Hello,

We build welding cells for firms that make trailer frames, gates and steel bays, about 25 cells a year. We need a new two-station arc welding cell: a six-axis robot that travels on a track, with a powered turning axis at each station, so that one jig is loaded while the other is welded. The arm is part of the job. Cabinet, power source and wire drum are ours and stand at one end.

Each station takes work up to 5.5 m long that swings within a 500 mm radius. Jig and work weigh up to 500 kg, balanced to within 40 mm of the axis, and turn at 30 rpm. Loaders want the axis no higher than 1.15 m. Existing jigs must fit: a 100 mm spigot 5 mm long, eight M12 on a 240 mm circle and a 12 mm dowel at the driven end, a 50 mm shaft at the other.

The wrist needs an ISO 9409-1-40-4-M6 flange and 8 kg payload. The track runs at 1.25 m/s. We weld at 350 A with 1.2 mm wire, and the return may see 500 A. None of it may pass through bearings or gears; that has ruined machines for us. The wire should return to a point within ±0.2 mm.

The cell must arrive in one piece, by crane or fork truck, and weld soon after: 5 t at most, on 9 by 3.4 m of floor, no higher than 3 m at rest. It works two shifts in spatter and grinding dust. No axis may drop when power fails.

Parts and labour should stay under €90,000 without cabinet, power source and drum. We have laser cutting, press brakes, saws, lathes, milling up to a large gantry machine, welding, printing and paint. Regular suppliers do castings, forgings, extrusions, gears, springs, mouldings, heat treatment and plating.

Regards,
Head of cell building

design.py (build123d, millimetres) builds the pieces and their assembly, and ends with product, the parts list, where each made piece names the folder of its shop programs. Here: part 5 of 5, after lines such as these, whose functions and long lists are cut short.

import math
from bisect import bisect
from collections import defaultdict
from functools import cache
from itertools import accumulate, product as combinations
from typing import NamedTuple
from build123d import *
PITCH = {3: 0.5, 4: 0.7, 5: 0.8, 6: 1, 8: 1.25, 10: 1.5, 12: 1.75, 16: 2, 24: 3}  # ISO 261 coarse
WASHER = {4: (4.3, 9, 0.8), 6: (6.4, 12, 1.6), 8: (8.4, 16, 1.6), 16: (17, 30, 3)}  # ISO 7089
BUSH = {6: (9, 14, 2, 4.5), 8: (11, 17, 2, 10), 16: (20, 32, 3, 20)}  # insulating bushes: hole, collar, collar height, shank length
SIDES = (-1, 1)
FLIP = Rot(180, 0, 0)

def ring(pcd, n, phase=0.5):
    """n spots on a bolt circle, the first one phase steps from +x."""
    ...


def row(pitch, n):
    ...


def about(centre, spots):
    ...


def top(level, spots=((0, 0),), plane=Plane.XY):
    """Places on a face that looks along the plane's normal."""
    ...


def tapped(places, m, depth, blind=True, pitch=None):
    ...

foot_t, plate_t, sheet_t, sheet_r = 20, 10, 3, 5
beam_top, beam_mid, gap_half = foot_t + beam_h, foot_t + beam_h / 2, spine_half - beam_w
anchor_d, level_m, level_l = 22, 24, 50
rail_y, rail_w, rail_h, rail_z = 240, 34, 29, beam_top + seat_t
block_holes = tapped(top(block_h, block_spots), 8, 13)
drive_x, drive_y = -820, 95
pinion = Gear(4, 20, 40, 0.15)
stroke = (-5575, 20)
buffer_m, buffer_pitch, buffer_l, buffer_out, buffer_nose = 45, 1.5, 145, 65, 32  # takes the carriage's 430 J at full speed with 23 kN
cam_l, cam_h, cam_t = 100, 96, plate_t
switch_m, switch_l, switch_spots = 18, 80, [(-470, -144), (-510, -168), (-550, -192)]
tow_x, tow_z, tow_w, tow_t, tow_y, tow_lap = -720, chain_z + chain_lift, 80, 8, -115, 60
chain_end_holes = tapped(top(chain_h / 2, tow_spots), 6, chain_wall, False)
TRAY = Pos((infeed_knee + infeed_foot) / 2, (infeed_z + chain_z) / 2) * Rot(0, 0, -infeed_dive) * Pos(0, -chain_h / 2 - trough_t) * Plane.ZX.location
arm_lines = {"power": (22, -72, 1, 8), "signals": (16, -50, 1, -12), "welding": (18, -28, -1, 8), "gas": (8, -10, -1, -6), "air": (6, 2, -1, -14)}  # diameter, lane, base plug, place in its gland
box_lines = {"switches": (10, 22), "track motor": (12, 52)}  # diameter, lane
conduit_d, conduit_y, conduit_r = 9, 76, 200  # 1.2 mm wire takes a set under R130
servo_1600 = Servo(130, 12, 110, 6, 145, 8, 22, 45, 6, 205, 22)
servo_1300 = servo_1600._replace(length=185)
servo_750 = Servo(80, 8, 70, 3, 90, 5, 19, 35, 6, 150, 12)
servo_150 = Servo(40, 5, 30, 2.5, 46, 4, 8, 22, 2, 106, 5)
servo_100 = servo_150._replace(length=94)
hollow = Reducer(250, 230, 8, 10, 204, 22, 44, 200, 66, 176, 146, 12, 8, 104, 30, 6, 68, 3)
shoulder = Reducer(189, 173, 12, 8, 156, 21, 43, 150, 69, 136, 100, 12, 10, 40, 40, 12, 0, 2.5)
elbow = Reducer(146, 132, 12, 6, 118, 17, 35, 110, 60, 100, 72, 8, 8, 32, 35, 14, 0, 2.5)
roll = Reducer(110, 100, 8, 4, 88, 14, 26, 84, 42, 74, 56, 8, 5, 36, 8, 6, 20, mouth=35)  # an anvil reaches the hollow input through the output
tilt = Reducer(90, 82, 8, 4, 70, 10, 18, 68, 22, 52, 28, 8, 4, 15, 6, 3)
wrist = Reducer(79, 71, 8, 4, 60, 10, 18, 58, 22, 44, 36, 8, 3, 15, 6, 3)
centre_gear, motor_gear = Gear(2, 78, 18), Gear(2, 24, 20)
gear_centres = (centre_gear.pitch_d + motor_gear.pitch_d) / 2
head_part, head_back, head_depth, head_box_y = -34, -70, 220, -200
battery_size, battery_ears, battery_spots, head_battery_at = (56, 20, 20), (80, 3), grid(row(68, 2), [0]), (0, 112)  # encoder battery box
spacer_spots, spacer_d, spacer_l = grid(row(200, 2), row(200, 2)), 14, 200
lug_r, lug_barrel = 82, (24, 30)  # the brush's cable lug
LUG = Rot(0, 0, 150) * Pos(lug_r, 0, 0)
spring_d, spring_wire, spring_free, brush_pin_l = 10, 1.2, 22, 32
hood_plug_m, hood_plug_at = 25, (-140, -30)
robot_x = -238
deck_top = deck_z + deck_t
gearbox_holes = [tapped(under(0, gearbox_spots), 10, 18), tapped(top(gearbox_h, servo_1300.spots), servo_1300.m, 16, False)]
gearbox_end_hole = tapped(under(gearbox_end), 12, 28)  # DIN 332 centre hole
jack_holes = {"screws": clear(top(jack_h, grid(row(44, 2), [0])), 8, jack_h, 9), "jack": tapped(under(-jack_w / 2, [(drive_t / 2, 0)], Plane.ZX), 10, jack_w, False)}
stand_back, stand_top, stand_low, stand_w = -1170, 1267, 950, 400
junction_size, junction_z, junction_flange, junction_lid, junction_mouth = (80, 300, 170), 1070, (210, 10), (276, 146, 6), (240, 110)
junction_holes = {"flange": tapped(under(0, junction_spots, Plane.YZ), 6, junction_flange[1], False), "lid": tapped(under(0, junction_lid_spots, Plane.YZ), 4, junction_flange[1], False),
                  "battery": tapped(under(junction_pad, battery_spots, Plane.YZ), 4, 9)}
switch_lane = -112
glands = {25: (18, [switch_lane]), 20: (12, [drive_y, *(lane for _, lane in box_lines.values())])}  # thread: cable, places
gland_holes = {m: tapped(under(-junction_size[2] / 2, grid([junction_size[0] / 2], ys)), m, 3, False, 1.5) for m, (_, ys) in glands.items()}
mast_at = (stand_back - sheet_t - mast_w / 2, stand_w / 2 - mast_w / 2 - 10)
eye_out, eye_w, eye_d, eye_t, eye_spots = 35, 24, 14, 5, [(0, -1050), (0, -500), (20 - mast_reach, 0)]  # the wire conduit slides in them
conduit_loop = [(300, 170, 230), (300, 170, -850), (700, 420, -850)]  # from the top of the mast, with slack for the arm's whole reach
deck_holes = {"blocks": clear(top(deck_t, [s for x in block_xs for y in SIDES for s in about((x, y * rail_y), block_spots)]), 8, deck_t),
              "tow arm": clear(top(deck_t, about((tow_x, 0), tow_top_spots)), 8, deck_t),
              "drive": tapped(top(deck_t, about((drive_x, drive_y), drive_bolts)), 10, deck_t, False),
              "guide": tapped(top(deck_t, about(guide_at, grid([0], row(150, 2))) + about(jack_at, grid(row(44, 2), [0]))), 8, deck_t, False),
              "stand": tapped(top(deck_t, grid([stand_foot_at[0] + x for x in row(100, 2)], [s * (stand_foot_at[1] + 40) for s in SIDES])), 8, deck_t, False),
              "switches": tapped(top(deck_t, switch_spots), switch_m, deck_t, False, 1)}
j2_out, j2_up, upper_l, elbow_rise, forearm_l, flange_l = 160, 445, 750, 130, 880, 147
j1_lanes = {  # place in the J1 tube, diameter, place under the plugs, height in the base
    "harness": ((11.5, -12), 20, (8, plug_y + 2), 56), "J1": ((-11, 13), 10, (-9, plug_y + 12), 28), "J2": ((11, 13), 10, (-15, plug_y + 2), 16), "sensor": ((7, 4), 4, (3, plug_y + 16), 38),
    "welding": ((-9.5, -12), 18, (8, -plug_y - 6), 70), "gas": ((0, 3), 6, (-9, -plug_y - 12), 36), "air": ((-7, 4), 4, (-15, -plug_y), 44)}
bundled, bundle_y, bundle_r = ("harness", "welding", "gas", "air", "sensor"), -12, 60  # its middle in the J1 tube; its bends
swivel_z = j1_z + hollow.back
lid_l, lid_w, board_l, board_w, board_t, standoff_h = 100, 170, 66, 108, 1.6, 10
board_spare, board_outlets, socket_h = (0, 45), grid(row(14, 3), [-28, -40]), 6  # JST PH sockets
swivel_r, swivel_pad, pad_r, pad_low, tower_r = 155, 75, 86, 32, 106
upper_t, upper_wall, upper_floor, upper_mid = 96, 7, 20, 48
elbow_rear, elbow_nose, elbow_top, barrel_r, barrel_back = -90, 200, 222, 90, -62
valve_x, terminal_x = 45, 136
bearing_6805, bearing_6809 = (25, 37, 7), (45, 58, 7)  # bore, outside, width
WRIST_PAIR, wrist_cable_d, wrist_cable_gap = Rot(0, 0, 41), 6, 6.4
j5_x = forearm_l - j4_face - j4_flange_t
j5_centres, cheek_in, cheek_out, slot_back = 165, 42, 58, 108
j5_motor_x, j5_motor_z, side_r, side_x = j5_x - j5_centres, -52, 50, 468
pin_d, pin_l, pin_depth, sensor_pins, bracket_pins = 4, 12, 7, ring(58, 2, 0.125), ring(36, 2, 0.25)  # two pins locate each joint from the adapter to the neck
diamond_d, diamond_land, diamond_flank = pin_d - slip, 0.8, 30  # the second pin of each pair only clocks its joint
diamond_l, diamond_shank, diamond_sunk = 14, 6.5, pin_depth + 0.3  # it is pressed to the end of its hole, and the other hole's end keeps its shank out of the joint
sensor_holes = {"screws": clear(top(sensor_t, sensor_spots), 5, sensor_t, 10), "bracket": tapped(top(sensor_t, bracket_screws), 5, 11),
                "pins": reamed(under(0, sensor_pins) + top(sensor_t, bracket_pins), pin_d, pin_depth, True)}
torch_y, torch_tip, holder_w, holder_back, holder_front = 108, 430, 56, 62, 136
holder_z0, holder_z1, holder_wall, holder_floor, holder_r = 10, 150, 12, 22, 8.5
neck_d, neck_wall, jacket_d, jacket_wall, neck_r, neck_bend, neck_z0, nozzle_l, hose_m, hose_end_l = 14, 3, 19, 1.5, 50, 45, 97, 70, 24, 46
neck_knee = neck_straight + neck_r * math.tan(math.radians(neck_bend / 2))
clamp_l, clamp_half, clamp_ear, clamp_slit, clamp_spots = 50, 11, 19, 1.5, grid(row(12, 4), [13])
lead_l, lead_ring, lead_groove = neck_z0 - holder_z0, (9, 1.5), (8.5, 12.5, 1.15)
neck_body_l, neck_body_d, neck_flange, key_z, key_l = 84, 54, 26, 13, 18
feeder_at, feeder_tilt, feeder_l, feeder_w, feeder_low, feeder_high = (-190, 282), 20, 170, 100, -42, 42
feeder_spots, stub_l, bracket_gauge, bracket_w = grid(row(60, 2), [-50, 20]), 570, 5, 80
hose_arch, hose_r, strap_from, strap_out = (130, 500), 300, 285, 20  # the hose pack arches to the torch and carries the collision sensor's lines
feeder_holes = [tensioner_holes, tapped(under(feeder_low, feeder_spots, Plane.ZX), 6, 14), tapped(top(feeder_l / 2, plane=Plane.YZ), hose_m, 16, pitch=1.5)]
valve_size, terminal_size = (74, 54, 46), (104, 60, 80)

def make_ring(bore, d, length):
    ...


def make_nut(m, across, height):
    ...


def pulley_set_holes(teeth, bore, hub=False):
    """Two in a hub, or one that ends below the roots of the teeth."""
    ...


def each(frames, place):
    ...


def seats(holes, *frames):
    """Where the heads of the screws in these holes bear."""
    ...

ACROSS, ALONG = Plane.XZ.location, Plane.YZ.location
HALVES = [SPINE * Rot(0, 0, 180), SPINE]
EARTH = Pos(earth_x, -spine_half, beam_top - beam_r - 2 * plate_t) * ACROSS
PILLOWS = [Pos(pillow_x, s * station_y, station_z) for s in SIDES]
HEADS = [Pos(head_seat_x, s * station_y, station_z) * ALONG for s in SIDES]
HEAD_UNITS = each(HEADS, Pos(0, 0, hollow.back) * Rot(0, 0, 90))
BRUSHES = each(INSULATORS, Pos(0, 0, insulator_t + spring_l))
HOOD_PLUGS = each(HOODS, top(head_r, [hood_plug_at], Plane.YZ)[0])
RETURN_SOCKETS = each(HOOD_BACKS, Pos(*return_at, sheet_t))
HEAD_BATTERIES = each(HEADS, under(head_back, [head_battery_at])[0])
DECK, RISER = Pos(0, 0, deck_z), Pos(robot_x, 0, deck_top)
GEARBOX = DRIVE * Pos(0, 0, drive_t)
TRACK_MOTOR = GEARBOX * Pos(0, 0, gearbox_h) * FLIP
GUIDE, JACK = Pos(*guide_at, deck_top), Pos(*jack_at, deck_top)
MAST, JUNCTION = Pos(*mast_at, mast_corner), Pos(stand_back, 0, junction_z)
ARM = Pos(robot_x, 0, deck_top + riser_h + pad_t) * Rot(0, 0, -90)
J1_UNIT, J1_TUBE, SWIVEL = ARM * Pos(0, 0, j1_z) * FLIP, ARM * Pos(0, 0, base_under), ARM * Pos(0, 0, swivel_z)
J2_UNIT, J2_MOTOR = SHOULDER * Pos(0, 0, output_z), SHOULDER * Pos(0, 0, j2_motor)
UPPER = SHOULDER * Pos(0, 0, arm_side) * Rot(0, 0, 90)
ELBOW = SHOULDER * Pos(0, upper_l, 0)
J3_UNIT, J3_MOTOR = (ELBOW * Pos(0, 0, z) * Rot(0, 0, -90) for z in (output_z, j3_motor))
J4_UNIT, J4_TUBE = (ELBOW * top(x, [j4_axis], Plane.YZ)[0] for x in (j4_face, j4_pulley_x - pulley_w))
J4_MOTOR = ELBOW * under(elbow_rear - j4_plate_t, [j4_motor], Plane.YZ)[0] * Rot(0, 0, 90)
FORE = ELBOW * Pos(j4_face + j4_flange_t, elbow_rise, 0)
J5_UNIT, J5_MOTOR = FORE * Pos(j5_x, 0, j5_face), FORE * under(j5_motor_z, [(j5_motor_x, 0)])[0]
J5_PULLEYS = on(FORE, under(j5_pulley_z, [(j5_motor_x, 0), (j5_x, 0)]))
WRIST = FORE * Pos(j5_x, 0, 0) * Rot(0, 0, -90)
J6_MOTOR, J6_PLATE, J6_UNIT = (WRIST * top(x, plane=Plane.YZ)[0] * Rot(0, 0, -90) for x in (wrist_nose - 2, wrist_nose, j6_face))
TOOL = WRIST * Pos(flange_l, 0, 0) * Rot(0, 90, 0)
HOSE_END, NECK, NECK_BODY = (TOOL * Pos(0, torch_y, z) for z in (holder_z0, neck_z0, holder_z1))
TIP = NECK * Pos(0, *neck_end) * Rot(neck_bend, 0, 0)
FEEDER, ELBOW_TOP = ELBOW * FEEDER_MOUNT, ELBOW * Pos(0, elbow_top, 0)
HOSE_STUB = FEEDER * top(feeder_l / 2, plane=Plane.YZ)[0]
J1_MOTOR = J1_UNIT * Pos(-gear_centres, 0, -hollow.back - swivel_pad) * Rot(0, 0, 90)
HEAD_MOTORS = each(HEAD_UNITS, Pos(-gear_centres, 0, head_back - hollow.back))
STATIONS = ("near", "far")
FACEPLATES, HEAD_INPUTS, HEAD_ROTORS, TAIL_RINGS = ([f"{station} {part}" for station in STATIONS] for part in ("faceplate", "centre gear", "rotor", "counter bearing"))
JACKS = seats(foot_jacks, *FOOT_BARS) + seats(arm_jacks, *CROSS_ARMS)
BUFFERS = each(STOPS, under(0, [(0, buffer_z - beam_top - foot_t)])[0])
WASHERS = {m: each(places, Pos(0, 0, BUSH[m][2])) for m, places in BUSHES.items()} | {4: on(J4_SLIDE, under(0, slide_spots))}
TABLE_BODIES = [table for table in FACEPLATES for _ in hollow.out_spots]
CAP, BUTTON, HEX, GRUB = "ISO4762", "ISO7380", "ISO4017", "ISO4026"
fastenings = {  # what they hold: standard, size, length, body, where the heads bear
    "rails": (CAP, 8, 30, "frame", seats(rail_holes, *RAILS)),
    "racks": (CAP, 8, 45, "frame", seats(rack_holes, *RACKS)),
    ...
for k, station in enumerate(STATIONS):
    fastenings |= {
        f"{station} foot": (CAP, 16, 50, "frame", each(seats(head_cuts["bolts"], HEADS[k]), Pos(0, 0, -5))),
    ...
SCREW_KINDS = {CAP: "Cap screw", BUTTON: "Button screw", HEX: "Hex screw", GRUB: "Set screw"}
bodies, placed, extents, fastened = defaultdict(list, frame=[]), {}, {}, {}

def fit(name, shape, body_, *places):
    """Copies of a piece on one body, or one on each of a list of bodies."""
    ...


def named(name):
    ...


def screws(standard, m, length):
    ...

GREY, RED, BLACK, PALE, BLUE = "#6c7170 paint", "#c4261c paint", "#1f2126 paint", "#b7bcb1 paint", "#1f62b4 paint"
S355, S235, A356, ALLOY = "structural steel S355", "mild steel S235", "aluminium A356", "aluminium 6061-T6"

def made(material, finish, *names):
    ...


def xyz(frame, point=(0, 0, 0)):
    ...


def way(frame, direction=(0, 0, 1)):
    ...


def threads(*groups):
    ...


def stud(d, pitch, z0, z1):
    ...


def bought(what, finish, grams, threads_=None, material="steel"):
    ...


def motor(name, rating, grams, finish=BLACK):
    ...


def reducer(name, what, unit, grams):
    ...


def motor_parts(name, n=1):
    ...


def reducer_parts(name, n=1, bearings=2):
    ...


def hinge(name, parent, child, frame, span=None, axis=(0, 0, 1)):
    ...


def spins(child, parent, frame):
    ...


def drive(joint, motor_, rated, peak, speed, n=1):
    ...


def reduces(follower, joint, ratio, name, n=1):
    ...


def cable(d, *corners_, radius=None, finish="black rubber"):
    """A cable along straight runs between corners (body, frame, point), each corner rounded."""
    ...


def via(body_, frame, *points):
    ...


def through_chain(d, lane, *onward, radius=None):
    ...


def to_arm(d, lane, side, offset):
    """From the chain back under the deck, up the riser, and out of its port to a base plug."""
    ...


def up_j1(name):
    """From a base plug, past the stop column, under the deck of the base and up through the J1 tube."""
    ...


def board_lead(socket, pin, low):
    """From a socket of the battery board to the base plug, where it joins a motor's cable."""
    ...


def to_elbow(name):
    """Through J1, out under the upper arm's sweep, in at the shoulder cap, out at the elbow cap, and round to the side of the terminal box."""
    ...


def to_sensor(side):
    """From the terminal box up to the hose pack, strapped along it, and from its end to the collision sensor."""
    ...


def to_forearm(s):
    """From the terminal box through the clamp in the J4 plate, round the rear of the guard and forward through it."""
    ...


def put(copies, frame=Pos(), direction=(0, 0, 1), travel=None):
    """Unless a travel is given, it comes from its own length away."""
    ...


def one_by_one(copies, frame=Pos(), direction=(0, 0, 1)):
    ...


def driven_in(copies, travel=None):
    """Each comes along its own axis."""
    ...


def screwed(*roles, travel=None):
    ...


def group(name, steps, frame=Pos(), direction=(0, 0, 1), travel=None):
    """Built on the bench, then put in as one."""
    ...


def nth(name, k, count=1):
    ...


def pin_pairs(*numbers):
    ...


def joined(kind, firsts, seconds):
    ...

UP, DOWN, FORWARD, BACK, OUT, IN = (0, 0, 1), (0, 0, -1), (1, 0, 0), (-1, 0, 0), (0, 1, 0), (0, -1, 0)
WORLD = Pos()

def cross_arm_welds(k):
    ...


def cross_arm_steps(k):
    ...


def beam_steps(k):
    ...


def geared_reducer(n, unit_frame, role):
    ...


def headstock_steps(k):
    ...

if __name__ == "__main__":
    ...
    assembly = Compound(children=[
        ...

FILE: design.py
        *fit("Washer M4", make_ring(*WASHER[4]), "elbow", *WASHERS[4]),  # Washer M4
        *fit("Washer M6", make_ring(*WASHER[6]), "elbow", *WASHERS[6]),  # Washer M6
        *fit("Washer M8", make_ring(*WASHER[8]), TABLE_BODIES, *WASHERS[8]),  # Washer M8
        *fit("Washer M16", make_ring(*WASHER[16]), "frame", *WASHERS[16]),  # Washer M16
        *fit("Lock nut M25", make_nut(hood_plug_m, 30, 6), "frame", *each(HOOD_PLUGS + RETURN_SOCKETS, Pos(0, 0, -sheet_t) * FLIP)),  # Lock nut M25
        *fit("Lock nut M45", make_nut(buffer_m, 55, 9.5), "frame", *BUFFERS, *each(BUFFERS, Pos(0, 0, -foot_t) * FLIP)),  # Lock nut M45
        *fit("Lock nut M18", make_nut(switch_m, 24, 4), "carriage", *seats(deck_holes["switches"], DECK)),  # Lock nut M18
        *fit("Nut M24", make_nut(level_m, 36, 21.5), "frame", *JACKS),  # Nut M24
        *fit("Nut M10", make_nut(10, 16, 8.4), "carriage", *seats(jack_holes["jack"], JACK)),  # Nut M10
        *screws(CAP, 3, 8),  # Cap screw M3x8
        *screws(CAP, 3, 16),  # Cap screw M3x16
        *screws(CAP, 4, 10),  # Cap screw M4x10
        *screws(CAP, 4, 12),  # Cap screw M4x12
        *screws(CAP, 4, 14),  # Cap screw M4x14
        *screws(CAP, 4, 16),  # Cap screw M4x16
        *screws(CAP, 4, 20),  # Cap screw M4x20
        *screws(CAP, 4, 25),  # Cap screw M4x25
        *screws(CAP, 4, 30),  # Cap screw M4x30
        *screws(CAP, 5, 14),  # Cap screw M5x14
        *screws(CAP, 5, 16),  # Cap screw M5x16
        *screws(CAP, 5, 20),  # Cap screw M5x20
        *screws(CAP, 5, 25),  # Cap screw M5x25
        *screws(CAP, 5, 40),  # Cap screw M5x40
        *screws(CAP, 5, 55),  # Cap screw M5x55
        *screws(CAP, 5, 60),  # Cap screw M5x60
        *screws(CAP, 6, 14),  # Cap screw M6x14
        *screws(CAP, 6, 20),  # Cap screw M6x20
        *screws(CAP, 6, 25),  # Cap screw M6x25
        *screws(CAP, 6, 30),  # Cap screw M6x30
        *screws(CAP, 8, 12),  # Cap screw M8x12
        *screws(CAP, 8, 22),  # Cap screw M8x22
        *screws(CAP, 8, 25),  # Cap screw M8x25
        *screws(CAP, 8, 30),  # Cap screw M8x30
        *screws(CAP, 8, 35),  # Cap screw M8x35
        *screws(CAP, 8, 45),  # Cap screw M8x45
        *screws(CAP, 8, 85),  # Cap screw M8x85
        *screws(CAP, 10, 35),  # Cap screw M10x35
        *screws(CAP, 10, 40),  # Cap screw M10x40
        *screws(CAP, 12, 25),  # Cap screw M12x25
        *screws(CAP, 16, 45),  # Cap screw M16x45
        *screws(CAP, 16, 50),  # Cap screw M16x50
        *screws(BUTTON, 4, 8),  # Button screw M4x8
        *screws(BUTTON, 5, 12),  # Button screw M5x12
        *screws(BUTTON, 6, 12),  # Button screw M6x12
        *screws(BUTTON, 6, 14),  # Button screw M6x14
        *screws(GRUB, 4, 6),  # Set screw M4x6
        *screws(GRUB, 5, 8),  # Set screw M5x8
        *screws(GRUB, 5, 10),  # Set screw M5x10
        *screws(GRUB, 6, 16),  # Set screw M6x16
        *screws(HEX, 10, 50),  # Hex screw M10x50
        *screws(HEX, level_m, level_l),  # Hex screw M24x50
    ])

    BOX_FLOOR = Pos(stand_back + junction_size[0] / 2, 0, junction_z - junction_size[2] / 2)
    product = {
        "name": "Arc welding robot on a two-station H-frame with linear track",
        "yearly": 25,
        "pieces": {  # channels, webs and floor are too long for the booth and are sprayed by hand
            **made(S355, GREY, "Beam channel", "Beam web", "Diaphragm", "Beam cap", "Spine floor", "Spine tie", "End tie", "Trough", "Infeed tray", "Connector seat", "Fork tube", "Foot bar",
                   "Rail seat", "Rack seat", "Stop bridge", "End stop", "Stop gusset", "Switch cam", "Tail side", "Head side", "Tail inner wall", "Head inner wall", "Tail outer wall",
                   "Head outer wall", "Arm top", "Arm foot", "Arm flange", "Near tail top", "Far tail top", "Head top", "Lifting lug", "Deck", "Block spacer", "Riser", "Riser top", "Drive plate", "Tow arm"),
            **made(S235, GREY, "Earth bar", "Rail cover", "Stand foot", "Stand side", "Stand hood", "Stand back", "Mast", "Mast arm", "Conduit eye"),
            **made(S235, PALE, "Head hood", "Hood back"),
            **made(S235, BLACK, "Hatch lid"),
            **made(S355, BLACK, "Feeder bracket"),
            **made(S355, "zinc steel", "Shoulder ring", "Elbow ring"),
            **made("steel C45", "blackened steel", "Drive guide", "Jack block"),
            **made("alloy steel 42CrMo4", "blackened steel", "Stop post"),
            **made("steel C45", "steel", "J1 tube", "Head shaft", "J4 tube", "J4 guard", "Trunnion"),
            **made("steel C45", "nickel", "Faceplate", "Tool flange"),
            **made("alloy steel 42CrMo4", "steel", "Centre gear", "J1 pinion", "Head pinion"),
            **made("cast iron", BLACK, "Base", "Swivel"),
            **made("cast iron", PALE, "Head housing"),
            **made(A356, RED, "Upper arm", "Elbow housing", "Forearm", "Wrist housing"),  # the foundry heat treats them to T6
            **made("PA12", RED, "Shoulder cap", "Elbow cap", "Motor dome", "Rear cover", "Side cover"),
            **made("PA12", "black plastic", "Torch cover"),
            **made(ALLOY, "aluminium", "J4 slide", "J5 plate", "J6 plate", "Sensor adapter"),
            **made(ALLOY, RED, "J4 plate", "J4 flange"),
            **made(ALLOY, "#8c1c22 anodised aluminium", "Torch bracket", "Torch holder", "Neck body"),
            **made(ALLOY, "black anodised aluminium", "Guide post"),
            **made("brass C360", "brass", "Wire clamp", "Tip holder"),
            **made("stainless steel 304", "steel", "Neck jacket"),
            **made("copper", "copper", "Collector", "Torch neck"),
            **made("phenolic laminate", "#7a4a22 plastic", "Insulator", "Table insulator", "Pillow pad", "Feeder pad"),
            **made("spring steel", "steel", "Brush spring"),
            **made("FR4", "green", "Battery board"),
            **motor("Track motor", "1.3 kW 8.3 N m, 4000 rpm at most,", 8000, "#8a8f8c paint"),
            **motor("J1 motor", "1.3 kW 8.3 N m, 4000 rpm at most,", 8000),
            **motor("J2 motor", "1.6 kW 10.2 N m, 4000 rpm at most,", 9400),
            **motor("J3 motor", "750 W 2.4 N m, 6000 rpm at most,", 3200),
            **motor("J4 motor", "150 W 0.48 N m, 6000 rpm at most,", 720),
            **motor("J5 motor", "150 W 0.48 N m, 6000 rpm at most,", 720),
            **motor("J6 motor", "100 W 0.32 N m, 6000 rpm at most,", 620),
            **motor("Head motor", "750 W 2.4 N m, 6000 rpm at most,", 3200),
            **reducer("Hollow reducer", "hollow cycloidal reducer 36.75:1, 980 N m, with angular contact pair", hollow, (5700, 7500, 1900, 700, 16)),
            **reducer("J2 reducer", "cycloidal reducer 121:1, 1000 N m, with angular contact pair", shoulder, (3800, 6000, 340, 260, 12)),
            **reducer("J3 reducer", "cycloidal reducer 121:1, 320 N m, with angular contact pair", elbow, (2200, 2600, 190, 120, 8)),
            **reducer("J4 reducer", "hollow strain wave reducer size 25, 50:1, with crossed roller bearing", roll, (860, 800, 220, 50, 4)),
            **reducer("J5 reducer", "flat strain wave reducer size 20, 80:1, 24 N m, 51 peak, with crossed roller bearing", tilt, (390, 290, 45, 20, 2)),
            **reducer("J6 reducer", "flat strain wave reducer size 17, 50:1, 11 N m, 23 peak, with crossed roller bearing", wrist, (270, 210, 24, 15, 2)),
            **{f"Gearbox {part}": bought("planetary gearbox size 115, 10:1, with long output bearing", finish, grams, holes)
               for part, finish, grams, holes in (("case", BLUE, 6200, threads(*gearbox_holes)), ("output", "steel", 2000, threads(gearbox_end_hole)), ("input", "steel", 700, None))},
            "Track pinion": bought("rack set module 4, hardened and ground, pinion of 20 teeth", "steel", 1300),
            "End washer": bought("washer DIN 440 13.5 x 44 x 4", "zinc steel", 43),
            "Rack": bought("rack set module 4, hardened and ground, pinion of 20 teeth", "steel", 10600),
            "Rail": bought("profile rail guide size 35 with ball blocks", "steel", 21800),
            "Rail block": bought("profile rail guide size 35 with ball blocks", "steel", 1450, threads(block_holes)),
            "Buffer": bought("hydraulic safety buffer M45x1.5, 23 stroke, 680 J", "blackened steel", 1130, stud(buffer_m, buffer_pitch, buffer_out - buffer_l, buffer_nose)),
            **{name: bought("harnessed energy chain 176 x 44, R210, 3.7 m, with its end brackets", "black plastic", grams, holes, "PA6-GF30")
               for name, grams, holes in (("Energy chain", 20000, None), ("Chain end", 700, threads(chain_end_holes)))},
            **{name: bought("harnessed cable duct of links 176 x 44, with keyed supply connector and wire coupling", "black plastic", grams, material="PA6-GF30")
               for name, grams in (("Infeed", 14000), ("Supply connector", 600))},
            **{f"Cable gland M{m}": bought(f"cable gland M{m}x1.5", "black plastic", m, stud(m, 1.5, -8, 0), "PA6") for m in glands},
            "Harness clamp": bought("split cable clamp insert 55, seven ways", "black rubber", 40, material="rubber EPDM"),
            "Wrist cable clamp": bought("split cable clamp insert 15, two ways", "black rubber", 2, material="rubber EPDM"),
            "Eye bush": bought("push-in cable bush 11 x 14", "black plastic", 1, material="PA6"),
            "Proximity switch": bought("inductive proximity switch M18x1, 24 V, 8 mm", "nickel", 90, stud(switch_m, 1, 0, switch_l - 10)),
            **{name: bought("junction box 300 x 170 x 80, IP65, with lid, terminals and brass inserts", "light grey plastic", grams, holes, "PC")
               for name, grams, holes in (("Junction box", 2100, threads(*junction_holes.values(), *gland_holes.values())), ("Junction lid", 300, None))},
            "Encoder battery": bought("encoder battery box with a 3.6 V ER14505 cell", "black plastic", 40, material="ABS"),
            "Pillow block": bought("pillow block bearing UCP210", BLUE, 2200, material="cast iron"),
            "Pillow insert": bought("pillow block bearing UCP210", "steel", 500),
            **{name: {"bought": "ISO2338 10x30"} for name in ("Base dowel", "Foot dowel")},
            "Torch pin": {"bought": f"ISO2338 {pin_d}x{pin_l}"},
            "Diamond pin": bought(f"diamond locating pin {pin_d} x {diamond_l}, hardened, shank m6, head {diamond_d:g}", "steel", 1),
            "Key pin": {"bought": f"ISO2338 {pin_d}x{key_l}"},
            **{f"Washer M{m}": {"bought": f"ISO7089 M{m}"} for m in WASHER},
            **{f"Bush M{m}": bought(f"insulating shoulder bush M{m}, glass laminate", "#7a4a22 plastic", round(m * m / 40), material="phenolic laminate") for m in BUSH},
            "Grease plug": bought("screw plug DIN 908 M10x1 with sealing collar", "zinc steel", 7, stud(10, 1, -8, 0)),
            "Flange pin": {"bought": "ISO2338 6x12"},
            "Brush pin": {"bought": f"ISO2338 6x{brush_pin_l}"},
            "Standoff": {"bought": f"STANDOFF M3x{standoff_h}"},
            "Post sleeve": bought("rubber buffer sleeve 30 x 38", "black rubber", 110, material="rubber NBR"),
            "Base plug": bought("heavy-duty keyed connector for motor power and signals", "#9a9e9b paint", 650, material="aluminium"),
            "Welding plug": bought("insulated keyed connector for 350 A welding current, gas and air", "black plastic", 650, material="PA6-GF30"),
            "Hood plug": bought("keyed panel connector M25x1.5 for the supply of motor, brake and encoder, with earth pin", "black plastic", 90, stud(hood_plug_m, 1.5, -16, 0), "PA6-GF30"),
            "Return socket": bought("insulated welding socket 500 A, M25x1.5", "black plastic", 160, stud(hood_plug_m, 1.5, -16, 0), "PA6-GF30"),
            "Lock nut M25": bought("lock nut M25x1.5", "zinc steel", 14, threads(tapped(top(6), hood_plug_m, 6, False, 1.5))),
            "Lock nut M45": bought("lock nut M45x1.5", "blackened steel", 75, threads(tapped(top(9.5), buffer_m, 9.5, False, buffer_pitch))),
            "Lock nut M18": bought("lock nut M18x1", "nickel", 8, threads(tapped(top(4), switch_m, 4, False, 1)), "brass"),
            "Nut M24": {"bought": "ISO4032 M24"},
            "Nut M10": {"bought": "ISO4032 M10"},
            "Hood spacer": bought("hexagon spacer M6 x 200, male and female", "zinc steel", 260, stud(6, 1, -10, 0) + threads(tapped(top(spacer_l), 6, 12))),
            "Carbon brush": bought("copper-graphite ring brush 112 x 72, 500 A, with a lug for 95 mm2", "#3b302c plastic", 400, material="graphite"),
            "Tube seal": bought("shaft seal DIN 3760 65x80x8", "black rubber", 25, material="rubber NBR"),
            **{name: {"bought": f"ORING {bore}x{cord}", "material": "rubber NBR"}
               for name, (bore, cord) in (("Large O ring", hollow.o_ring), ("J2 O ring", shoulder.o_ring), ("J3 O ring", elbow.o_ring))},
            "Neck O ring": {"bought": "ORING {}x{}".format(*lead_ring), "material": "rubber FKM"},
            "Neck sleeve": bought("glass-silicone insulating sleeve 14 x 1.1, 250 C", "#b5482e rubber", 16, material="silicone"),
            "Grommet": bought("cable grommet 45 x 50", "black rubber", 8, material="rubber EPDM"),
            "J4 bearing outer": {"bought": "BEARING 6805"},
            "J4 bearing inner": {"bought": "BEARING 6805"},
            "J5 bearing outer": bought("ball bearing 6809 2RS, 45x58x7", "steel", 26),
            "J5 bearing inner": bought("ball bearing 6809 2RS, 45x58x7", "steel", 14),
            "Large pulley": bought("toothed pulley HTD 3M, 40 teeth, with hub", "aluminium", 35, threads(pulley_set_holes(40, bearing_6805[0], True)), "aluminium"),
            "Small pulley": bought("toothed pulley HTD 3M, 25 teeth", "aluminium", 13, threads(pulley_set_holes(25, servo_150.shaft)), "aluminium"),
            "J4 belt": bought("toothed belt HTD 201-3M-9", "black rubber", 5, material="rubber CR"),
            "J5 belt": bought("toothed belt HTD 405-3M-9", "black rubber", 9, material="rubber CR"),
            "Wire feeder": bought("four-roll wire feeder 24 V 100 W with encoder", BLACK, 3600, threads(*feeder_holes), "aluminium"),
            "Feeder tensioner": bought("pressure knob M8 for the feed rolls", "#8d908c plastic", 60, stud(8, PITCH[8], -10, 0)),
            "Hose sleeve": bought("hose pack 350 A, feeder end", "#7a2420 plastic", 420, stud(hose_m, 1.5, -14, 0), "brass"),
            "Hose support": bought("hose pack 350 A, feeder end", "black plastic", 450, material="PA6"),
            "Hose end": bought("hose pack 350 A, torch end", "black plastic", 120, stud(hose_m, 1.5, 0, holder_wall), "PA6-GF30"),
            "Hose lead": bought("hose pack 350 A, torch end", "brass", 190, material="brass"),
            "Gas valve": bought("gas solenoid valve 24 V 6 W", "black plastic", 380, material="brass"),
            "Terminal box": bought("terminal box with keyed sockets and an insulated 350 A bushing", "#8d908c paint", 520, material="aluminium"),
            "Collision sensor": bought("pneumatic collision sensor 6 bar, 24 V, giving way at 25 N m, with insulated flange", "black anodised aluminium", 560, threads(sensor_holes["bracket"]), "aluminium"),
            "Contact tip": bought("contact tip M6, 1.2 mm", "copper", 9, stud(6, 1, -8, 0), "copper"),
            "Nozzle": bought("push-fit insulated gas nozzle 24 x 67", "#26221f paint", 70, material="copper"),
            **{f"{SCREW_KINDS[standard]} M{m}x{length}": {"bought": f"{standard} M{m}x{length}"} for standard, m, length, _, _ in fastenings.values()},
        },
        "bodies": dict(bodies),
        # The welds are MAG fillets. Motor flanges, reducer output faces and the J1 tube's flange are also bedded on liquid gasket, which keeps the grease in
        "joins": [
            *[join for k in range(2) for join in (
                joined("weld", nth("Beam channel", k), nth("Diaphragm", k, 5) + nth("Beam web", k) + nth("Beam cap", k, 2) + nth("Rail seat", k, 3) + nth("Fork tube", k, 2) + named("Foot bar") + named("Stop bridge"))
                + joined("weld", nth("Beam web", k), ["Spine floor-1", "Trough-1", "Infeed tray-1", "End tie-1", *named("Spine tie")]) + joined("weld", nth("End stop", k), nth("Stop bridge", k))
                + joined("weld", nth("Stop gusset", k, 2), nth("End stop", k) + nth("Stop bridge", k))
                + joined("weld", nth("Head hood", k), nth("Hood back", k)) + joined("weld", nth("Stand side", k), nth("Stand foot", k) + ["Stand hood-1", "Stand back-1"])
                + joined("press", nth("Head shaft", k), nth("Faceplate", k) + nth("Collector", k)) + joined("press", nth("Head top", k), nth("Foot dowel", k, 2))
                + joined("press", nth("Insulator", k), nth("Brush pin", k, 3))
                + joined("press", nth("Tube seal", k + 1), nth("Head housing", k)))],
            *[join for k in range(4) for join in cross_arm_welds(k)],
            *joined("weld", ["End stop-1"], ["Connector seat-1"]),
            *joined("weld", ["Beam channel-1"], named("Switch cam") + ["Earth bar-1"]),
            *joined("weld", ["Beam channel-2"], named("Rack seat")),
            *joined("weld", ["Riser-1"], ["Deck-1", "Riser top-1"]),
            *joined("weld", ["Deck-1"], named("Block spacer")),
            *joined("weld", ["Mast-1"], ["Stand back-1", "Mast arm-1", *nth("Conduit eye", 0, 2)]), ["Mast arm-1", "Conduit eye-3", "weld"],
            *[[eye, bush, "press"] for eye, bush in zip(named("Conduit eye"), named("Eye bush"))],
            *joined("press", ["Riser top-1"], named("Base dowel")),
            *joined("press", ["Stop post-1"], ["Base-1", "Post sleeve-1"]),
            *joined("press", ["Hatch lid-1"], named("Standoff")),
            ["Upper arm-1", "Guide post-1", "press"], ["Shoulder cap-1", "Grommet-1", "press"], ["Elbow cap-1", "Grommet-2", "press"],
            *joined("press", ["J4 tube-1"], ["J4 reducer input-1", "J4 bearing inner-1"]),
            *joined("press", ["Trunnion-1"], ["Wrist housing-1", "J5 bearing inner-1"]),
            *joined("press", ["Riser-1"], nth("Grommet", 1, 2)),
            *joined("press", ["J4 guard-1"], ["J4 flange-1", "Wrist cable clamp-2"]), ["Wrist cable clamp-1", "J4 plate-1", "press"],
            *joined("press", ["Sensor adapter-1"], pin_pairs(1)), *joined("press", ["Torch bracket-1"], pin_pairs(2, 3)), *joined("press", ["Torch holder-1"], pin_pairs(4)),
            *joined("press", ["Neck sleeve-1"], ["Torch neck-1", "Neck jacket-1"]), ["Key pin-1", "Neck body-1", "press"],
            *joined("clamp", ["Wire clamp-1"], ["Torch neck-1", "Hose lead-1"]),
            ["Tube seal-1", "Swivel-1", "press"], ["J4 bearing outer-1", "J4 plate-1", "press"], ["J5 bearing outer-1", "Forearm-1", "press"],
            ["Harness clamp-1", "J1 tube-1", "press"], ["Flange pin-1", "Tool flange-1", "press"], ["Nozzle-1", "Tip holder-1", "press"],
            ["Tip holder-1", "Torch neck-1", "solder"],  # a silver braze by torch
        ],
        # Each range is the axis's own. The controller's zones keep the arm off the mast (J1 near -90 with the forearm level), the spine and the stations.
        "joints": [
            {"name": "track", "type": "slide", "on": "frame", "moves": "carriage", "at": [robot_x, rail_y, rail_z + rail_h / 2], "axis": [1, 0, 0], "range": list(stroke)},
            hinge("J1", "carriage", "swivel", SWIVEL, (-170, 170)),
            hinge("J2", "swivel", "upper arm", J2_UNIT, (-90, 160), DOWN),
            hinge("J3", "upper arm", "elbow", J3_UNIT, (-80, 180)),
            hinge("J4", "elbow", "forearm", J4_UNIT, (-190, 190)),
            hinge("J5", "forearm", "wrist", J5_UNIT, (-40, 200)),
            hinge("J6", "wrist", "torch", J6_UNIT, (-400, 400)),
            spins("pinion", "carriage", GEARBOX), spins("track rotor", "carriage", TRACK_MOTOR),
            spins("J1 centre gear", "swivel", J1_UNIT), spins("J1 rotor", "swivel", J1_MOTOR),
            spins("J2 rotor", "swivel", J2_MOTOR), spins("J3 rotor", "elbow", J3_MOTOR),
            spins("J4 input", "elbow", J4_TUBE), spins("J4 rotor", "elbow", J4_MOTOR),
            spins("J5 input", "forearm", J5_PULLEYS[1]), spins("J5 rotor", "forearm", J5_MOTOR), spins("J6 rotor", "wrist", J6_MOTOR),
            *[joint for k, station in enumerate(STATIONS) for joint in (
                hinge(f"{station} headstock", "frame", FACEPLATES[k], HEAD_UNITS[k], (-360, 360)), spins(HEAD_INPUTS[k], "frame", HEAD_UNITS[k]),
                spins(HEAD_ROTORS[k], "frame", HEAD_MOTORS[k]), spins(TAIL_RINGS[k], "frame", PILLOWS[k] * ALONG))],
        ],
        "stops": [{"joint": "track", "at": end, "between": ["Deck-1", f"Buffer-{n}"]} for n, end in enumerate(stroke, 1)],
        "couples": [
            {"follows": "pinion", "drive": "track", "ratio": 360 / (math.pi * pinion.pitch_d), "between": ["Track pinion-1", "Rack-6"], "unit": True},
            reduces("track rotor", "pinion", -10, "Gearbox"),
            reduces("J1 centre gear", "J1", 36.75, "Hollow reducer"),
            {"follows": "J1 rotor", "drive": "J1 centre gear", "ratio": -centre_gear.teeth / motor_gear.teeth, "between": ["J1 pinion-1", "Centre gear-1"]},
            reduces("J2 rotor", "J2", -121, "J2 reducer"),
            reduces("J3 rotor", "J3", -121, "J3 reducer"),
            reduces("J4 input", "J4", -50, "J4 reducer"),
            {"follows": "J4 rotor", "drive": "J4 input", "between": ["Small pulley-1", "Large pulley-1"], "belt": "J4 belt-1"},
            reduces("J5 input", "J5", 80, "J5 reducer"),
            {"follows": "J5 rotor", "drive": "J5 input", "between": ["Small pulley-2", "Small pulley-3"], "belt": "J5 belt-1"},
            reduces("J6 rotor", "J6", -50, "J6 reducer"),
            *[couple for k, station in enumerate(STATIONS) for couple in (
                reduces(HEAD_INPUTS[k], f"{station} headstock", 36.75, "Hollow reducer", k + 2),
                {"follows": HEAD_ROTORS[k], "drive": HEAD_INPUTS[k], "ratio": -centre_gear.teeth / motor_gear.teeth, "between": [f"Head pinion-{k + 1}", f"Centre gear-{k + 2}"]})],
        ],
        "drives": [
            drive("track", "Track motor", 1870, 5200, 1250), drive("J1", "J1 motor", 840, 2300, 195), drive("J2", "J2 motor", 1040, 2500, 195), drive("J3", "J3 motor", 245, 730, 205),
            drive("J4", "J4 motor", 27, 80, 400), drive("J5", "J5 motor", 24, 51, 400), drive("J6", "J6 motor", 11, 23, 620),
            *[drive(f"{station} headstock", "Head motor", 228, 680, 180, k + 1) for k, station in enumerate(STATIONS)],
        ],
        "tools": [{"on": "Tool flange-1", "at": xyz(TOOL), "payload_kg": 8}],
        # Supply rails, all from the control cabinet (400 V three-phase, 32 A) through the energy chain or the hood plugs:
        #   motor power 200 V, one amplifier an axis: track and J1 11 A (28 peak), J2 13 A (33), J3 and headstocks 4 A (12), J4 to J6 1.5 A (4.5);
        #   24 V 10 A: nine brakes (a relay output each), gas valve, feeder drive, three proximity switches, collision sensor;
        #   5 V: each amplifier feeds its own absolute encoder. 3.6 V keeps their turn counts, on separate battery pins: from the battery board for J1 to J6,
        #   and from a battery box each for the track and the headstocks;
        #   welding current 350 A and return 500 A, each on 95 mm2; gas; air at 6 bar.
        # Each motor has one hybrid cable for power, brake and encoder. The two-channel stop buttons, the limit switches and the collision
        # sensor open the cabinet's contactors: motor power and welding current drop, and the brakes close. The cabinet holds the breakers.
        # An earth core in each cable bonds motors, carriage and arm; the frame has its own on the earth bar, whose face is left bare.
        # The welding circuit touches no earthed metal: feeder, torch, faceplates and counter bearings are insulated.
        # The wire drum stands beside the frame with the cabinet; its conduit couples at the supply connector. The harness holds the cables of J3 to J6, feeder and valve.
        "cables": [
            # Through the energy chain: the arm's supplies, the track motor and switch lines, and the wire conduit, which goes on up the mast and hangs in a loop to the feeder
            *[to_arm(*line) for line in arm_lines.values()],
            *[through_chain(d, lane, *via("carriage", BOX_FLOOR, (0, lane, tow_z - BOX_FLOOR.position.Z), (0, lane, 0)), radius=100) for d, lane in box_lines.values()],
            through_chain(conduit_d, conduit_y, *via("carriage", WORLD, (-1120, conduit_y, tow_z), (-1120, conduit_y, 800), (mast_at[0] - eye_out, mast_at[1], 930)),
                          *via("carriage", MAST * Pos(-eye_out, 0, 0), (0, 0, -390), (0, eye_spots[2][0], -120), (0, eye_spots[2][0], 230), *conduit_loop),
                          *via("elbow", FEEDER, (-feeder_l / 2 - 300, 0, 14), (-feeder_l / 2 - 22, 0, 14)), radius=conduit_r),
            # From the junction box: track motor with its battery, and switches
            cable(12, *via("carriage", BOX_FLOOR, (0, drive_y, 0)), *via("carriage", TRACK_MOTOR, (BOX_FLOOR.position.X - drive_x, 0, servo_1300.plug[2]), servo_1300.plug)),
            cable(3, *via("carriage", JUNCTION, (56, battery_size[0] / 2, 0), (56, drive_y, 0)), *via("carriage", BOX_FLOOR, (0, drive_y, 30), (0, drive_y, 0))),
            *[cable(5, *via("carriage", BOX_FLOOR, (dx, lane, 0)), *via("carriage", WORLD, (dx - 1130, lane, deck_top + 12), (-670, lane, deck_top + 4),
                                                                       (x - 45, y, deck_top + 42), (x, y, deck_top + 42), (x, y, beam_top + cam_h + 4 + switch_l)))
              for (x, y), (dx, lane) in zip(switch_spots, about((0, switch_lane), ring(12, 3)))],
            # Inside the arm: battery board, J1, J2, the bundle of harness, welding supply, gas, air and sensor lead, then J3 to J6 from the terminal box
            *[board_lead(outlet, pin, 108 + z) for outlet, pin, z in zip(board_outlets, about((0, -14), ring(5, 6)), row(2.5, 6))],
            cable(10, *up_j1("J1"), *via("swivel", ARM, (*j1_lanes["J1"][0], swivel_z + swivel_pad - servo_1300.plug[2])), *via("swivel", J1_MOTOR, (-125, -91, servo_1300.plug[2]), (-125, 0, servo_1300.plug[2]), servo_1300.plug)),
            cable(10, *up_j1("J2"), *via("swivel", ARM, (*j1_lanes["J2"][0], j2_up)), *via("swivel", J2_MOTOR, (11 - j2_out, 0, servo_1600.plug[2]), servo_1600.plug)),
            *[to_elbow(name) for name in bundled],
            cable(7, *via("elbow", ELBOW, (terminal_x - 19, elbow_top, -6), (terminal_x - 19, 175, -6), (60, 150, -34), (0, 130, -34), (0, 46, -34)), *via("elbow", J3_MOTOR, (-46, 0, servo_750.plug[2] + 0.16 * servo_750.side))),
            cable(6, *via("elbow", ELBOW, (terminal_x - 19, elbow_top, 6), (terminal_x - 19, 181, 6)), *via("elbow", J4_MOTOR, (-45, 0, -140), (-45, 0, servo_150.plug[2]), servo_150.plug)),
            cable(wrist_cable_d, *to_forearm(-1), *via("forearm", J5_MOTOR, servo_150.plug), radius=[3 * wrist_cable_d] * 9),
            cable(wrist_cable_d, *to_forearm(1), *via("forearm", FORE, (j5_motor_x - 31, 0, 2.5), (j5_motor_x - 31, 0, 69), (j5_x, 0, 69)), *via("wrist", WRIST, (0, 0, 23)),
                  *via("wrist", J6_MOTOR, (-23, 0, servo_100.plug[2] - 0.16 * servo_100.side)), radius=[3 * wrist_cable_d] * 13),
            # Air line and switch lead of the collision sensor
            *[to_sensor(side) for side in SIDES],
            # Valve coil, gas to and from the valve, feeder motor, welding lead, hose pack and liner
            cable(5, *via("elbow", ELBOW_TOP, (terminal_x, 25, terminal_size[2] / 2), (terminal_x, 25, 58), (valve_x, 25, 58), (valve_x, 25, valve_size[2] / 2))),
            cable(6, *via("elbow", ELBOW_TOP, (terminal_x, 25, -terminal_size[2] / 2), (terminal_x, 25, -61), (valve_x, 25, -61), (valve_x, 25, -valve_size[2] / 2))),
            cable(6, *via("elbow", ELBOW_TOP, (valve_x, valve_size[1], -14), (valve_x, 78, -14)), *via("elbow", FEEDER, (130, -28, -24), (feeder_l / 2, -28, -24))),
            cable(5, *via("elbow", ELBOW_TOP, (terminal_x - 20, 45, -terminal_size[2] / 2), (terminal_x - 20, 45, -58)), *via("elbow", FEEDER, (120, 0, -58), (78, 0, -58))),
            cable(18, *via("elbow", ELBOW_TOP, (terminal_x, terminal_size[1], 28), (terminal_x, 142, 28)), *via("elbow", FEEDER, (150, -28, 28), (feeder_l / 2, -28, 28))),
            cable(27, *via("elbow", HOSE_STUB, (0, 0, stub_l), (0, 0, stub_l + hose_arch[0])), *via("torch", TOOL, (0, torch_y, -hose_arch[1]), (0, torch_y, holder_z0 - hose_end_l)), radius=[hose_r] * 2),
            cable(4, *via("torch", TOOL, (0, torch_y, holder_z0 - hose_end_l)), *via("torch", NECK, (0, 0, neck_knee)), *via("torch", TIP, (0, 0, 28)), radius=[neck_r], finish="steel"),
            # Headstocks: motor, encoder battery, and welding return from the lug of the carbon ring
            *[cable(7, *via("frame", plug, (0, 0, -16), (0, 0, -55)), *via("frame", motor_, (-80, 50, servo_750.plug[2]), (-80, 0, servo_750.plug[2]), servo_750.plug))
              for plug, motor_ in zip(HOOD_PLUGS, HEAD_MOTORS)],
            *[cable(3, *via("frame", battery, (battery_size[0] / 2, 0, 12), (80, 0, 12)), *via("frame", head, (80, -gear_centres, head_back - 135), (0.45 * servo_750.side, -gear_centres, head_back - 135)))
              for battery, head in zip(HEAD_BATTERIES, HEADS)],
            *[cable(18, *via("frame", socket, (0, 0, -16), (0, 0, -40)), *via("frame", brush * LUG, (0, 0, lug_barrel[1] + 24), (0, 0, lug_barrel[1]))) for socket, brush in zip(RETURN_SOCKETS, BRUSHES)],
        ],
        # Every screw that isn't a setting takes thread locker. Each belt goes on with its second pulley while the motor is slid inward, and is then tensioned.
        "order": [
            # Frame
            put(named("Foot bar")), *beam_steps(0), put("Spine floor-1"), put([*named("Spine tie"), "End tie-1", "Infeed tray-1"]), put("Trough-1"), *beam_steps(1),
            *[put(nth("Fork tube", k, 2), HALVES[k], OUT) for k in range(2)],
            *[step for k in range(4) for step in cross_arm_steps(k)],

            *one_by_one(named("Rail seat")), put(named("Rack seat")), put(named("Switch cam")), put("Earth bar-1", EARTH), put(named("Stop bridge")), put(named("End stop")), put(named("Stop gusset")), put("Connector seat-1"),
            put(named("Nut M24")), *screwed("levelling", "earth"),
            # Track
            *one_by_one(named("Rail")), *screwed("rails"), *one_by_one(named("Rack")), *screwed("racks"),
            {"put": ["Infeed-1", "Supply connector-1"], "in_place": "threaded"}, {"put": fastened["infeed"], "path": [way(ACROSS * TRAY, (0, 0, 100)), [0, 0, beam_top]]}, *screwed("connector"),
            {"put": ["Energy chain-1", "Chain end-1"], "in_place": "threaded"}, *screwed("chain"), put("Tow arm-1"), *screwed("chain end"),
            *one_by_one(named("Rail block"), WORLD, FORWARD),
            *[put(copy, placed[copy], DOWN) for copy in named("Buffer")], *driven_in(named("Lock nut M45"), buffer_l),
            *group("carriage", [put("Deck-1"), put(named("Block spacer"), WORLD, DOWN), put("Riser-1"), put("Riser top-1")]), *screwed("blocks", "tow arm"), put(nth("Grommet", 1, 2), WORLD, OUT),
            put(named("Proximity switch")), put(named("Lock nut M18")),
            put("Drive guide-1"), put("Jack block-1"), *screwed("guides"),
            *group("track drive", [put([f"Gearbox {part}-1" for part in ("case", "output", "input")]), put("Drive plate-1", WORLD, DOWN), *screwed("gearbox"), put("Track pinion-1", WORLD, DOWN),
                                   put("End washer-1", WORLD, DOWN), *screwed("pinion")]),
            *driven_in(["Nut M10-1"]), *screwed("drive plate", "jack"), put(motor_parts("Track motor")), *screwed("track motor"),
            *group("stand", [put("Stand hood-1"), put("Stand back-1", WORLD, BACK), put("Stand side-1", WORLD, IN), put("Stand side-2", WORLD, OUT), put(named("Stand foot"), WORLD, DOWN),
                             put("Mast-1", WORLD, BACK), put("Mast arm-1", WORLD, IN), put(named("Conduit eye"), WORLD, BACK), put(named("Eye bush")), put("Junction box-1", WORLD, DOWN),
                             *screwed("junction box"), *driven_in([copy for m in glands for copy in named(f"Cable gland M{m}")])]), *screwed("stand"),
            put("Encoder battery-3", WORLD, BACK, junction_size[0]), *screwed("track battery"), put("Junction lid-1", WORLD, BACK), *screwed("junction lid"),
            # Stations
            put(named("Foot dowel")), *[step for k in range(2) for step in headstock_steps(k)],
            put(named("Pillow pad")), *[put([f"Pillow block-{n}", f"Pillow insert-{n}"]) for n in (1, 2)], put(named("Bush M16")), put(named("Washer M16")), *screwed("pillows"),
            # Arm, from the base out
            put(named("Base dowel")),
            *group("base", [
                put("Base-1"), put("Stop post-1"), put("Post sleeve-1"), put(["Base plug-1", "Welding plug-1"]), *screwed("base plugs"),
                *group("hatch", [put("Hatch lid-1"), put(named("Standoff")), put("Battery board-1", WORLD, DOWN), *screwed("board")]), *screwed("lid"),
                *group("swivel", [put("Swivel-1"), put("Tube seal-1", WORLD, DOWN), *group("J1 reducer", geared_reducer(1, J1_UNIT, "J1 gear"), J1_UNIT), *screwed("J1 case")]),
                *screwed("J1 carrier"), put("J1 tube-1", WORLD, DOWN), *screwed("J1 tube"), put("Harness clamp-1", WORLD, DOWN)]), *screwed("base"),
            *group("J1 motor", [put(motor_parts("J1 motor")), put("J1 pinion-1", J1_MOTOR), *screwed("J1 pinion")]), *screwed("J1 motor"),
            *group("J2 reducer", [put(reducer_parts("J2 reducer")), put("J2 O ring-1", J2_UNIT, DOWN)], J2_UNIT), *screwed("J2 case"),
            put(motor_parts("J2 motor"), J2_MOTOR, DOWN), *screwed("J2 motor"), *driven_in(named("Grease plug")[6:]),
            *group("upper arm", [put("Upper arm-1"), *driven_in(["Guide post-1"])], UPPER),
            put("Shoulder ring-1", UPPER, travel=upper_t), *screwed("J2 output"),
            *group("elbow", [
                put("Elbow housing-1"), *group("J3 reducer", [put(reducer_parts("J3 reducer")), put("J3 O ring-1", ELBOW, DOWN)], ELBOW), *screwed("J3 case"),
                put(motor_parts("J3 motor"), ELBOW, DOWN), *screwed("J3 motor"), *driven_in(nth("Grease plug", 2, 2)),
                *group("J4 reducer", [put(reducer_parts("J4 reducer", bearings=1)), put("J4 tube-1", ELBOW, BACK)], ELBOW, FORWARD), *screwed("J4 case"),
                *group("J4 plate", [put("J4 plate-1"), put(["J4 bearing outer-1", "J4 bearing inner-1"], ELBOW, FORWARD), put(["J4 slide-1", "Wrist cable clamp-1"], ELBOW, BACK),
                                    put(named("Washer M4"), ELBOW, BACK), *screwed("J4 slide"), put(motor_parts("J4 motor"), ELBOW, FORWARD), *screwed("J4 motor")], ELBOW, BACK),
                *screwed("J4 plate"), put(["Large pulley-1", "Small pulley-1"], ELBOW, BACK), *screwed("J4 tube pulley", "J4 motor pulley"), {"put": ["J4 belt-1"], "in_place": "wound"},
                *group("J4 flange", [put("J4 flange-1"), put("J4 guard-1", ELBOW, BACK), put("Wrist cable clamp-2", ELBOW, FORWARD)], ELBOW, FORWARD), *screwed("J4 output")], ELBOW, DOWN),
            put("Elbow ring-1", UPPER, travel=upper_t), *screwed("J3 output"),
            *group("forearm", [
                # The trunnion takes its bearing on the bench. A stepped ram presses both home, while an anvil in the J5 reducer's seat centres and backs the wrist housing
                put("Forearm-1"), put("Wrist housing-1", FORE, FORWARD),
                *group("trunnion", [put("Trunnion-1"), put(["J5 bearing outer-1", "J5 bearing inner-1"], FORE, DOWN, cheek_out)], FORE),
                put(reducer_parts("J5 reducer", bearings=1), FORE, DOWN), *screwed("J5 case", "J5 output"),
                *group("J5 motor", [put("J5 plate-1"), put(motor_parts("J5 motor"), FORE), *screwed("J5 motor"), put("Small pulley-2", FORE, DOWN), *screwed("J5 motor pulley")], FORE, DOWN),
                *screwed("J5 plate"), put("Small pulley-3", FORE, DOWN), *screwed("J5 input pulley"), {"put": ["J5 belt-1"], "in_place": "wound"},
                *group("J6 drive", [put("J6 plate-1"), put(motor_parts("J6 motor"), TOOL, DOWN), *screwed("J6 motor"), put(reducer_parts("J6 reducer", bearings=1), TOOL)], TOOL),
                *screwed("J6 case"), *group("tool flange", [put("Tool flange-1"), put("Flange pin-1", TOOL)], TOOL), *screwed("tool flange")], FORE, FORWARD), *screwed("forearm", travel=110),
            *driven_in(["Shoulder cap-1", "Elbow cap-1", "Motor dome-1", *named("Side cover")]), put("Rear cover-1", ELBOW, BACK), *screwed("hub caps", "dome", "side covers", "rear cover"), put(nth("Grommet", 0, 2), UPPER),
            # Welding gear, then the rail covers
            *group("feeder", [put("Wire feeder-1"), *driven_in(named("Feeder tensioner")), *one_by_one(["Feeder pad-1", "Feeder bracket-1"], FEEDER, IN),
                              *[put(named(name), FEEDER, IN) for name in ("Bush M6", "Washer M6")], *screwed("feeder")]), *screwed("feeder bracket"),
            put(["Gas valve-1", "Terminal box-1"]), *screwed("valve", "terminal box"), put(["Hose sleeve-1", "Hose support-1"], HOSE_STUB),
            *group("sensor adapter", [put("Sensor adapter-1"), put(pin_pairs(1), TOOL)], TOOL), *screwed("adapter"), put("Collision sensor-1", TOOL), *screwed("sensor"),
            *group("torch bracket", [put("Torch bracket-1"), *driven_in(pin_pairs(2, 3))], TOOL), *screwed("torch bracket"),
            put("Torch holder-1", TOOL, OUT), *screwed("holder"), put(pin_pairs(4), TOOL),
            # Tube, sleeve and jacket are slid together straight, and bent as one
            *group("neck", [put("Torch neck-1"), put("Tip holder-1", TIP), {"put": ["Neck sleeve-1"], "along": "Torch neck-1"}, {"put": ["Neck jacket-1"], "along": "Neck sleeve-1"},
                            put("Neck body-1", TOOL, DOWN, 2 * neck_body_l), put("Key pin-1", TOOL, IN), *screwed("neck"), put("Contact tip-1", TIP), put("Nozzle-1", TIP)], TOOL), *screwed("neck body"),
            {"put": ["Wire clamp-1"], "path": [way(TOOL, (0, 0, -clamp_l / 2 - 2)), way(TOOL, (0, holder_front - holder_back, 0))]},
            *group("hose end", [put(["Hose end-1", "Hose lead-1"]), put("Neck O ring-1", TOOL)], TOOL, DOWN), *screwed("wire clamp"), put("Torch cover-1", TOOL, OUT), *screwed("torch cover"),
            *[put(nth("Rail cover", k, 4), HALVES[k], OUT) for k in range(2)], *screwed("covers"),
        ],
        "show": [
            {"move": {"track": -2200, "J2": 30, "J3": 10, "J5": 20, "J6": 60}, "seconds": 1.6},
            {"move": {"track": -3600, "J4": 20, "J6": -40, "near headstock": 120}, "seconds": 1.6, "steady": True},
            {"move": {"J1": 165, "J2": 5, "J3": 15, "J4": 0, "J5": 0, "J6": 0}, "seconds": 1.2},
            {"move": {"track": -2600, "J2": 30, "J3": 10, "J5": 20, "far headstock": 120}, "seconds": 1.2},
            {"move": {"track": 0, "J1": 0, "J2": 0, "J3": 0, "J5": 0}, "seconds": 1.8},
        ],
        "carries": [{"on": [f"Faceplate-{n}", f"Pillow insert-{n}"], "newtons": 4900} for n in (1, 2)],
        # The mass is an estimate for frame, carriage, arm and headstocks.
        "spec": {"grams": 4000000, "mates": [["Tool flange-1", "PCD 40"], ["Faceplate-1", "PCD 240"]],
                 "flows": [{"of": "argon", "bar": 0.1, "in": xyz(TOOL, (0, torch_y, holder_z0)), "out": xyz(TIP, (6.5, 0, 44)), "bore": 2}]},
    }
